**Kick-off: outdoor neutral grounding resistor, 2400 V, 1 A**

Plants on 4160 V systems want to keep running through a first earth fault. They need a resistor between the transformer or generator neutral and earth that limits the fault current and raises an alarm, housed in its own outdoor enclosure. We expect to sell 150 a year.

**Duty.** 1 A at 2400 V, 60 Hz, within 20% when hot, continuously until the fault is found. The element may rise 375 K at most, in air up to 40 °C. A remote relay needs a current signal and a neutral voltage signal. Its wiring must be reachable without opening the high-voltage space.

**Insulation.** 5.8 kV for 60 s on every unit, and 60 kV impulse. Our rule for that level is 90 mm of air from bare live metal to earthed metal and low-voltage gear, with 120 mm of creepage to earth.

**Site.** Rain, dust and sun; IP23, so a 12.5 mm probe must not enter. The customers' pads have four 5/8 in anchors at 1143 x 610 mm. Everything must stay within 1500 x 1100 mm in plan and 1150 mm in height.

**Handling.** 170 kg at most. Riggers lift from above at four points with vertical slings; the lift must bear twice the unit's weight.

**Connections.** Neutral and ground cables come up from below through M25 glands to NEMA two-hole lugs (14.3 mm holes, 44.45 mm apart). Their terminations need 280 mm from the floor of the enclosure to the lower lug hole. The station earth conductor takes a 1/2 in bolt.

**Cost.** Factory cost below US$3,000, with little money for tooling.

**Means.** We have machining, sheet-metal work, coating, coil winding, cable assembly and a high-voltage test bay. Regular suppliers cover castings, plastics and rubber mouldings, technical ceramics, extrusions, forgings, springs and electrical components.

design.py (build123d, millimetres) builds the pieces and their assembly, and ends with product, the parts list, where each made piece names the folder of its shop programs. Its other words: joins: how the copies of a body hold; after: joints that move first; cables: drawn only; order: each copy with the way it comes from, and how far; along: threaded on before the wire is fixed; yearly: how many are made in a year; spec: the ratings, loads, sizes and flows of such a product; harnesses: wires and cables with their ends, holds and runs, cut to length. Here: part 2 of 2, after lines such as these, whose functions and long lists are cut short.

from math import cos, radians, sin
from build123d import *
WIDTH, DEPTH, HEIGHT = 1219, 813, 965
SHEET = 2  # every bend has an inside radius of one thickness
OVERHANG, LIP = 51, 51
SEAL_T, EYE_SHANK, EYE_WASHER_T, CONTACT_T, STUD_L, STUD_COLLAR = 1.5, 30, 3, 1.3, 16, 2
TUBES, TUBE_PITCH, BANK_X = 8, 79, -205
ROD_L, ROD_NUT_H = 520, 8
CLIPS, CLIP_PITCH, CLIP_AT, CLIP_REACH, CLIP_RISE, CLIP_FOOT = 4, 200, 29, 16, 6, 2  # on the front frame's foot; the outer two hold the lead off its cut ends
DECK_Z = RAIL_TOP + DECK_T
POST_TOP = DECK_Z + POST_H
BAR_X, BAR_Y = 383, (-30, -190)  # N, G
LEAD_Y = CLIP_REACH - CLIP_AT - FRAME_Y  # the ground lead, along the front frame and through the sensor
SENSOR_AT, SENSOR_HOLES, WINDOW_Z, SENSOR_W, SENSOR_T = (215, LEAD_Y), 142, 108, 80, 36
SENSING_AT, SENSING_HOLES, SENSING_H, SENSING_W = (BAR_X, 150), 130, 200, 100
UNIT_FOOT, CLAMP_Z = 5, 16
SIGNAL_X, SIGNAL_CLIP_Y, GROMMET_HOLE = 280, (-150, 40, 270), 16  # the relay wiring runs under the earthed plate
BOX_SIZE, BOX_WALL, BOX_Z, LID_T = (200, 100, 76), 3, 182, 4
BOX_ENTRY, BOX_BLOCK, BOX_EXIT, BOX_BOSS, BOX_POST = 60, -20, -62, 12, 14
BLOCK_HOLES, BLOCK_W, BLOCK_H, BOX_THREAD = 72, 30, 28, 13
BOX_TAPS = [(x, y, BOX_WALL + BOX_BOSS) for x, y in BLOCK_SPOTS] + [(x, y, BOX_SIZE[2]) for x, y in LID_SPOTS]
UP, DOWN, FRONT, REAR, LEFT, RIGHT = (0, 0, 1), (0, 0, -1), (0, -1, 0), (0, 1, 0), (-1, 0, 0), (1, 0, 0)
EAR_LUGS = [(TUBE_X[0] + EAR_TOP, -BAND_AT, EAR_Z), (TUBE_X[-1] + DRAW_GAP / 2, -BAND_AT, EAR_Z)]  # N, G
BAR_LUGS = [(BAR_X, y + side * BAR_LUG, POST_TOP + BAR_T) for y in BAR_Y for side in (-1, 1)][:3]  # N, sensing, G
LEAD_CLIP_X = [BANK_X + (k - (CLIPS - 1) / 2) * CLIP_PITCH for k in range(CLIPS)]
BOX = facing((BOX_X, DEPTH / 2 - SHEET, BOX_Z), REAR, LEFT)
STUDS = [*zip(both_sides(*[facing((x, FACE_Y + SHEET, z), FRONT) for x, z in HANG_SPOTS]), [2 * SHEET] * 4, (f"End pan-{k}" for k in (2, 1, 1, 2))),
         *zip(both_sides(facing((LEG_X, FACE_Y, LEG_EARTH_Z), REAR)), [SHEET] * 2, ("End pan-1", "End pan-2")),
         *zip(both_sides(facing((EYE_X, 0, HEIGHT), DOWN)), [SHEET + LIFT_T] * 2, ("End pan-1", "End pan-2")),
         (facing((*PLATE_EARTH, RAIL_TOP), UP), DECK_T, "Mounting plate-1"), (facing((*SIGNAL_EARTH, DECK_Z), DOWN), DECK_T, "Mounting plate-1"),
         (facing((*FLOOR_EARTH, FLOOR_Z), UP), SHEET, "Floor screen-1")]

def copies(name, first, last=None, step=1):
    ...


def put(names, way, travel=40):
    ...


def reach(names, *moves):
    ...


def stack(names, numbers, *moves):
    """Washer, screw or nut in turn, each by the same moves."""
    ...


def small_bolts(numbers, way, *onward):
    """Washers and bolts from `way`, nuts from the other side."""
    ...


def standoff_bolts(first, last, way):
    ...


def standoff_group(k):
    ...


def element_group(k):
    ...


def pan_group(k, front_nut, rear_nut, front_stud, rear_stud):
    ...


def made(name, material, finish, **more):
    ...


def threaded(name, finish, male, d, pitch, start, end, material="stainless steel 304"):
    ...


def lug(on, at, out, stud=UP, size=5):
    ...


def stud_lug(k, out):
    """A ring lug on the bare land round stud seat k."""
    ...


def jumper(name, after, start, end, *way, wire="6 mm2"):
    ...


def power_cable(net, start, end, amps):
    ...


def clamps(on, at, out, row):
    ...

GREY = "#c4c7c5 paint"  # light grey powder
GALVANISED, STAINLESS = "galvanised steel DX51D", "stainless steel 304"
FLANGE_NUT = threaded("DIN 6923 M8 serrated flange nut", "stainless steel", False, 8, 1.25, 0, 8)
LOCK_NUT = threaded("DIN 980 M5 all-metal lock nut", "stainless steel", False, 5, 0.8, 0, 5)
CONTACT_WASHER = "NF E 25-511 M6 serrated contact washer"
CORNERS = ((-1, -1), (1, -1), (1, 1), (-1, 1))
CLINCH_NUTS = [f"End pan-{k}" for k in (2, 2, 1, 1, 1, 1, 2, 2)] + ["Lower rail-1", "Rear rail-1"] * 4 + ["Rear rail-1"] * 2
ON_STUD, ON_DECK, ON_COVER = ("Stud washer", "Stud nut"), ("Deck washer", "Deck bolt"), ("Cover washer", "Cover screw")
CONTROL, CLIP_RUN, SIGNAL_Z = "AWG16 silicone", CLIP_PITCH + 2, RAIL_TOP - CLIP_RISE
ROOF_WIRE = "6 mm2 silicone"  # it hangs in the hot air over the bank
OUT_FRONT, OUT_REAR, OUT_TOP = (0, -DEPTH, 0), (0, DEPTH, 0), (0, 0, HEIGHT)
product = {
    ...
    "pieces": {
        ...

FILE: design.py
        **made("Mounting plate", GALVANISED, "zinc steel"), **made("Bank frame", GALVANISED, "zinc steel"),
        **made("Lifting angle", "galvanised steel S250GD", "zinc steel"),
        **made("Standoff", "porcelain", "porcelain"), **made("Insert", "free-cutting steel 11SMnPb30", "zinc steel"),
        **made("Cement", "cement", "cement"), **made("Core tube", "ceramic C410", "ceramic"),
        **made("Winding", "nichrome", "stainless steel", flexible=True),  # 0.5 mm wire
        **made("Wire bedding", "cement", "cement"),  # a silicone-bound ceramic resistor cement for 375 K rise
        **made("Terminal band", STAINLESS, "stainless steel"), **made("Frame tie", STAINLESS, "stainless steel"),
        **made("Standoff pad", "mica sheet", "mica"), **made("Rod bush", "stainless steel 303", "stainless steel"),
        **made("End insulator", "porcelain", "porcelain"), **made("Mica washer", "mica sheet", "mica"),
        **made("Series link", STAINLESS, "stainless steel"), **made("Terminal bar", "copper ETP", "tin"),
        **made("Rating plate", STAINLESS, "stainless steel"),
        "Frame bolt": threaded("ISO 8678 M8x16 carriage bolt, head painted", GREY, True, 8, 1.25, -3, -16),
        "Vent bolt": threaded("DIN 6921 M8x20 serrated flange bolt", "stainless steel", True, 8, 1.25, 0, -20),
        "Weld stud": threaded("M6x16 weld-on earth stud with a 14 mm collar", "stainless steel", True, 6, 1, 0, STUD_L),
        "Frame nut": FLANGE_NUT, "Vent nut": FLANGE_NUT, "Nut M5": LOCK_NUT, "Band nut": LOCK_NUT,
        "Rod nut": threaded("DIN 980 M8 all-metal lock nut", "stainless steel", False, 8, 1.25, 0, ROD_NUT_H),
        "Eyebolt nut": threaded("DIN 980 M12 all-metal lock nut", "stainless steel", False, 12, 1.75, 0, 12),
        **{name: {"bought": size, "finish": "stainless steel", "material": STAINLESS} for name, size in {
            "Clinch nut": "CLINCH M6", "Clinch stud": f"STUD M6x{STUD_L}", "Stud nut": "ISO4032 M6",
            "Cover washer": CONTACT_WASHER, "Deck washer": CONTACT_WASHER, "Stud washer": CONTACT_WASHER,
            "Cover screw": "ISO4017 M6x12", "Deck bolt": "ISO4017 M6x12", "Eyebolt washer": "ISO 7093 M12 large washer",
            "Standoff bolt": "ISO4017 M8x20", "Standoff washer": "DIN 6796 M8 conical spring washer",
            "Through-rod": f"ROD M8x{ROD_L}", "Jam nut": "ISO4035 M8",  # jammed on the front nut, it gives the rod a head to hold
            "Disc springs": "DIN 2093 disc springs 22.5 x 11.2 x 0.8, eight in series",
            "Band springs": "DIN 2093 disc springs 12.5 x 5.2 x 0.5, four in series",
            "Bolt M5": "ISO4017 M5x16", "Band bolt": "ISO4017 M5x16", "Box screw": "ISO4017 M5x16",
            "Spring washer M5": "DIN 6796 M5 conical spring washer"}.items()},
        "Eyebolt": threaded("M12x30 forged shoulder eyebolt, 340 kg", "zinc steel", True, 12, 1.75, 0, -EYE_SHANK, "galvanised steel"),
        "Sealing washer": {"bought": "self-centring bonded seal 14.7 x 22 x 1.5, stainless and EPDM", "finish": "stainless steel", "material": STAINLESS},
        "Cable gland": threaded("M25x1.5 cable gland, long thread, 8 to 17 mm", "black plastic", True, 25, 1.5, 0, -15, "PA6"),
        "Gland nut": threaded("M25x1.5 gland lock nut", "black plastic", False, 25, 1.5, 0, 6, "PA6"),
        "Grommet": {"bought": "grommet, 10 mm bore, for a 16 mm hole in 3 mm sheet", "finish": "black rubber", "material": "silicone"},
        **{name: {"bought": f"P-clip {size} mm, stainless with silicone cushion", "finish": "stainless steel", "material": STAINLESS, "grams": 5}
           for name, size in (("Cable clip", 8), ("Signal clip", 6))},
        "Current sensor": {"bought": "window current sensor 56 mm, 1 A, 600 V", "finish": "black plastic", "material": "cast epoxy", "grams": 1200},
        "Sensing resistor": {"bought": "neutral voltage sensing resistor 100 kohm 2400 V, 100 W continuous",  # 58 W in a fault, 45 K rise
                             "finish": "#8a3324 plastic", "material": "cast epoxy", "grams": 2000},
        "Terminal block": {"bought": "4-pole shorting terminal block 600 V 30 A", "finish": "black plastic", "material": "bakelite", "grams": 80},
        "Junction box": {"bought": "die-cast box 200 x 100 x 80, IP66, supplied drilled", "finish": GREY, "material": "aluminium A380",
                         "threads": [{"male": False, "d": 5, "pitch": 0.8, "from": [x, y, z], "to": [x, y, z - BOX_THREAD]} for x, y, z in BOX_TAPS]},
        "Box lid": {"bought": "gasketed lid of the die-cast box 200 x 100", "finish": GREY, "material": "aluminium A380"},
    },
    "joins": [
        *[[f"Clinch nut-{k}", piece, "press"] for k, piece in enumerate(CLINCH_NUTS, 1)],
        *[[f"Clinch stud-{k}", piece, "press"] for k, (place, grip, piece) in enumerate(STUDS, 1)],
        *[[name, "Roof-1", "weld"] for name in copies("Weld stud", 1, 2)],  # capacitor discharge, which leaves no mark on top
        *[[f"Cement-{k}", other, "glue"] for k in range(1, 17) for other in (f"Insert-{k}", f"Standoff-{(k + 1) // 2}")],
        *[[f"Winding-{k}", f"{other}-{k}", "glue"] for k in range(1, TUBES + 1) for other in ("Core tube", "Wire bedding")],
        *[[f"Terminal band-{k}", f"Core tube-{(k + 1) // 2}", "clamp"] for k in range(1, 2 * TUBES + 1)],
        *[[f"Winding-{(k + 1) // 2}", f"Terminal band-{k}", "weld"] for k in range(1, 2 * TUBES + 1)],  # each anchor turn is spot welded
        ["Rating plate-1", "Cover-2", "glue"],  # self-adhesive
    ],
    "order": [
        *[standoff_group(k) for k in range(1, 9)],
        *[element_group(k) for k in range(1, TUBES + 1)],
        {"group": "bank", "steps": [
            {"put": ["Bank frame-1"]}, put(copies("Rod bush", 1, 8), FRONT), put(copies("Through-rod", 1, 8), REAR, 60),
            put(copies("Rod nut", 1, 8), FRONT), put(copies("Jam nut", 1, 8), FRONT),
            put(copies("Mica washer", 1, 8), REAR, ROD_L), put(copies("End insulator", 1, 8), REAR, ROD_L),
            *[put([name], REAR, ROD_L) for name in copies("@element", 1, 8)],
            put(copies("End insulator", 9, 16), REAR, 100), put(copies("Mica washer", 9, 16), REAR), put(["Bank frame-2"], REAR),
            *stack(("Disc springs",), range(1, 9), (0, 80, 0)), *stack(("Rod bush", "Rod nut"), range(9, 17), (0, 80, 0)),
            put(copies("Series link", 1, 7), DOWN),
            *small_bolts(range(1, 15, 2), LEFT, (0, 20, 0), (0, 0, -60)), *small_bolts(range(2, 15, 2), RIGHT, (0, 20, 0), (0, 0, -60)),
            put(["Frame tie-1"], FRONT, 140), *small_bolts([15], UP, (0, 20, 0), (0, 0, -60)),
            put(copies("Cable clip", 1, 4), FRONT, 80), *small_bolts(range(16, 21), UP, (0, -60, 0)), *small_bolts([22], LEFT, (0, 0, -60))]},
        *[{"group": f"channel-{k}", "steps": [
            {"put": [f"Cross channel-{k}"]}, *[put([name], UP) for name in copies("@standoff", 2 * k - 1, 2 * k)],
            *standoff_bolts(2 * k - 1, 2 * k, DOWN)]} for k in (1, 2)],
        {"group": "terminals", "steps": [
            {"put": ["Mounting plate-1"]}, put(["Clinch stud-9"], DOWN), put(["Clinch stud-10"], UP), put(copies("Grommet", 1, 2), UP),
            *[put([name], UP) for name in copies("@standoff", 5, 8)], *standoff_bolts(5, 8, DOWN),
            put(copies("Terminal bar", 1, 2), UP), *standoff_bolts(13, 16, UP),
            put(["Current sensor-1", "Sensing resistor-1"], UP, 220), *small_bolts(range(29, 33), UP), *small_bolts([24], UP, (0, 45, 0), (200, 0, 0)),
            put(["Cable clip-5", *copies("Signal clip", 1, 2)], DOWN), *small_bolts(range(26, 29), DOWN), *stack(ON_STUD, [10], (0, 0, -40))]},
        pan_group(1, 3, 5, 2, 3), pan_group(2, 1, 7, 1, 4),
        {"group": "front rail", "steps": [{"put": ["Lower rail-1"]}, reach(copies("Clinch nut", 9, 15, 2), (0, 0, -10), (0, 60, 0))]},
        {"group": "rear rail", "steps": [
            {"put": ["Rear rail-1"]}, reach(copies("Clinch nut", 10, 16, 2), (0, 0, -10), (0, -60, 0)), put(copies("Clinch nut", 17, 18), FRONT, 60),
            put(["Junction box-1"], REAR), *stack(ON_DECK, (9, 10), (0, 100, 0)),
            put(["Cable gland-3"], FRONT, 80), put(["Gland nut-3"], REAR, 100), put(["Cable gland-4"], DOWN), reach(["Gland nut-4"], (0, 0, 20), (0, 80, 0)),
            put(["Terminal block-1"], REAR, 100), put(copies("Box screw", 1, 2), REAR, 100)]},
        {"group": "roof", "steps": [{"put": ["Roof-1"]}, put(copies("Weld stud", 1, 2), DOWN, 60)]},
        {"group": "rear cover", "steps": [{"put": ["Cover-2"]}, put(["Rating plate-1"], REAR)]},
        {"put": ["Floor screen-1"]}, put(["Clinch stud-11"], DOWN), put(["@front rail"], FRONT, 60), put(["@rear rail"], REAR, 60),
        put(["@pan-1"], RIGHT, 100), put(["@pan-2"], LEFT, 100),
        *[step for k, (x, y) in enumerate(CORNERS) for step in (
            put(copies("Frame bolt", 2 * k + 1, 2 * k + 2), (0, y, 0), 25),
            reach(copies("Frame nut", 2 * k + 1, 2 * k + 2), (0, -70 * y, 0), (-100 * x, 0, 0), OUT_TOP))],
        *[step for k, x in ((9, 1), (12, -1)) for step in (
            put(copies("Frame bolt", k, k + 2), (x, 0, 0), 25), reach(copies("Frame nut", k, k + 2), (-100 * x, 0, 0), OUT_TOP))],
        put(copies("Cable gland", 1, 2), DOWN, 20), put(copies("Gland nut", 1, 2), UP, 20),
        put(["@terminals"], UP, 800), put(["@channel-1"], UP, 800), put(["@channel-2"], UP, 800), *stack(ON_DECK, range(1, 9), OUT_TOP),
        *stack(ON_STUD, [5], (0, 20, 0), (-100, 0, 0), OUT_TOP), *stack(ON_STUD, [6], (0, -20, 0), (100, 0, 0), OUT_TOP),
        *stack(ON_STUD, [9], OUT_TOP), *stack(ON_STUD, [11], (0, 0, 30), (50, 0, 0), OUT_TOP),
        put(["Box lid-1"], REAR), put(copies("Box screw", 3, 6), REAR),
        put(["@bank"], UP, 700), *standoff_bolts(9, 12, UP),
        *small_bolts([21], RIGHT, (0, 0, -45), OUT_FRONT), *small_bolts([23, 25], UP, (0, -45, 0), (0, 0, 100), OUT_FRONT),
        *[reach([f"Lifting angle-{k}"], (0, 0, -20), (x, 0, 0), OUT_TOP) for k, x in ((1, -100), (2, 100))],
        put(["Vent rail-1"], FRONT), put(["Vent rail-2"], REAR),
        *[step for k, (x, y) in enumerate(CORNERS, 1) for step in (
            put([f"Vent bolt-{k}"], (0, y, 0), 25), reach([f"Vent nut-{k}"], (0, -70 * y, 0), (0, 0, -50), (-100 * x, 0, 0), OUT_TOP))],
        put(["@roof"], UP, 80), put(copies("Sealing washer", 1, 4), UP), put(copies("Eyebolt", 1, 4), UP),
        *[step for k, x in ((1, -100), (3, 100)) for step in stack(("Eyebolt washer", "Eyebolt nut"), (k, k + 1), (0, 0, -100), (x, 0, 0), OUT_FRONT)],
        *[step for k, x in ((7, -100), (8, 100)) for step in stack(ON_STUD, (k, k + 5), (0, 0, -100), (x, 0, 0), OUT_FRONT)],
        reach(["Cover-1"], (0, -25, 0), (0, 0, -10), (0, -60, 0)), *stack(ON_COVER, range(1, 5), OUT_FRONT), *stack(ON_STUD, (1, 2), OUT_FRONT),
        reach(["@rear cover"], (0, 25, 0), (0, 0, -10), (0, 80, 0)), *stack(ON_COVER, range(5, 9), OUT_REAR), *stack(ON_STUD, (3, 4), OUT_REAR),
    ],
    "harnesses": [
        {"name": "Neutral lead", "after": "@bank",
         "ends": {"n": lug("Terminal bar-1", BAR_LUGS[0], (-1, -1, 0)), "bank": lug("Terminal band-1", EAR_LUGS[0], (0, 2, -1), RIGHT)},
         "runs": [["n", 342, (310, -85, 358), (200, -100, 352), (110, -120, 345), "bank"]],
         "cables": [power_cable("N", "n", "bank", 1)]},
        {"name": "Ground lead", "after": "Cable clip-1",  # held only on the insulated frame
         "ends": {"bank": lug(f"Terminal band-{2 * TUBES - 1}", EAR_LUGS[1], DOWN, LEFT), "g": {**lug("Terminal bar-2", BAR_LUGS[2], FRONT), "after": "@bank"}},
         "holds": {f"c{k}": {"by": f"Cable clip-{k}", "at": (x, LEAD_Y, POST_TOP + SHEET + CLIP_RISE), "along": RIGHT}
                   for k, x in enumerate(LEAD_CLIP_X, 1)},
         "runs": [["bank", 202, (-515, -190, 322), (-560, -225, 345), (-535, LEAD_Y, 361), "c1", CLIP_RUN, "c2", CLIP_RUN, "c3", CLIP_RUN, "c4",
                   320, (*SENSOR_AT, DECK_Z + WINDOW_Z), (345, LEAD_Y, 360), "g"]],
         "cables": [power_cable("G", "bank", "g", 1)]},
        {"name": "Sensing lead", "after": "Bolt M5-29",
         "ends": {"n": lug("Terminal bar-1", BAR_LUGS[1], REAR), "top": lug("Sensing resistor-1", (*SENSING_AT, DECK_Z + SENSING_H), FRONT)},
         "runs": [["n", 185, (BAR_X, 50, 410), "top"]],
         "cables": [power_cable("N", "n", "top", 0.03)]},
        {"name": "Relay wiring", "after": "Cable clip-5",
         "ends": {"sensor": clamps("Current sensor-1", (SENSOR_AT[0] + SENSOR_T / 2, LEAD_Y, DECK_Z + CLAMP_Z), RIGHT, REAR),
                  "sensing": clamps("Sensing resistor-1", (SENSING_AT[0] - SENSING_W / 2, SENSING_AT[1], DECK_Z + CLAMP_Z), LEFT, REAR),
                  "stud": stud_lug(10, REAR),
                  "block": {**clamps("Terminal block-1", tuple((BOX * Pos(BOX_BLOCK + BLOCK_W / 2, 0, BOX_WALL + BOX_BOSS + CLAMP_Z)).position), LEFT, UP),
                            "after": "@terminals"}},
         "holds": {**{f"c{k}": {"by": clip, "at": (SIGNAL_X, y, SIGNAL_Z), "along": REAR}
                      for k, (clip, y) in enumerate(zip(("Signal clip-1", "Signal clip-2", "Cable clip-5"), SIGNAL_CLIP_Y), 1)},
                   "gland": {"by": "Cable gland-3", "at": (SIGNAL_X, DEPTH / 2 - 20, BOX_Z), "along": REAR, "after": "@terminals"}},
         "runs": [["sensor", 180, (SIGNAL_X - 5, LEAD_Y, 265), (SIGNAL_X, LEAD_Y, 245), (SIGNAL_X, LEAD_Y + 25, 225), "c1", 195, "c2", 240, (SIGNAL_X - 15, 150, 238), "c3",
                   140, "gland", 115, (SIGNAL_X + 10, 440, BOX_Z), "block"],
                  ["sensing", 205, (SIGNAL_X + 5, SENSING_AT[1], 265), (SIGNAL_X, SENSING_AT[1], 245), (SIGNAL_X, SENSING_AT[1] + 25, 225), "c3"],
                  ["stud", 115, "c3"]],
         "wires": [["X1", "sensor.1", "block.1", f"{CONTROL} black", 0.1], ["X2", "sensor.2", "block.2", f"{CONTROL} blue", 0.1],
                   ["X2>PE", "block.2", "stud.1", f"{CONTROL} green-yellow", 0.03],  # the secondary's one earth
                   ["PE", "block.3", "stud.1", f"{CONTROL} green-yellow", 0.03], ["PE", "sensing.2", "stud.1", f"{CONTROL} green-yellow", 0.03],
                   ["R", "sensing.1", "block.4", f"{CONTROL} red", 0.03]]},
        # Earth: plate - right pan - roof - left pan - floor by jumpers; rails, channels, covers and box by contact washers and
        # clinch nuts; lifting angles and vent rails by the pans' top studs and their serrated bolts
        jumper("Plate earth", "Deck bolt-1", stud_lug(5, LEFT), stud_lug(9, RIGHT), 185, (510, -360, 280)),
        jumper("Floor earth", "Deck bolt-1", stud_lug(6, RIGHT), stud_lug(11, REAR), 230, (-560, 350, 275), (-570, 325, 200)),
        jumper("Right roof earth", "Eyebolt nut-3", stud_lug(7, REAR), stud_lug(12, FRONT), 220, (550, 80, 910), wire=ROOF_WIRE),
        jumper("Left roof earth", "Eyebolt nut-3", stud_lug(8, FRONT), stud_lug(13, REAR), 220, (-550, -80, 910), wire=ROOF_WIRE),
    ],
    "spec": {
        "volts": 2400, "amps": 1, "watts": 2400, "watts_lost": 2460, "hz": 60, "ka": 0.001,
        "bil_kv": 60,  # 90 mm of air to earth, and half of it across the end insulators; each unit is tested at 5.8 kV for 60 s
        "cooling": "AN", "ip": "IP23", "use": "outdoor", "grams": 152000,
        "size": [WIDTH + 2 * OVERHANG, DEPTH + OVERHANG + BOX_SIZE[2] + LID_T, None],
        "hot": {name: 320 for name in copies("Winding", 1, TUBES)},
        "loads": [{"on": name, "newtons": 750, "way": UP} for name in copies("Eyebolt", 1, 4)],  # together, twice the unit's weight
        "mates": [["Terminal bar-1", "NEMA pad 2"], ["Terminal bar-2", "NEMA pad 2"], ["Floor screen-1", "gland hole M25"]],
    },
}
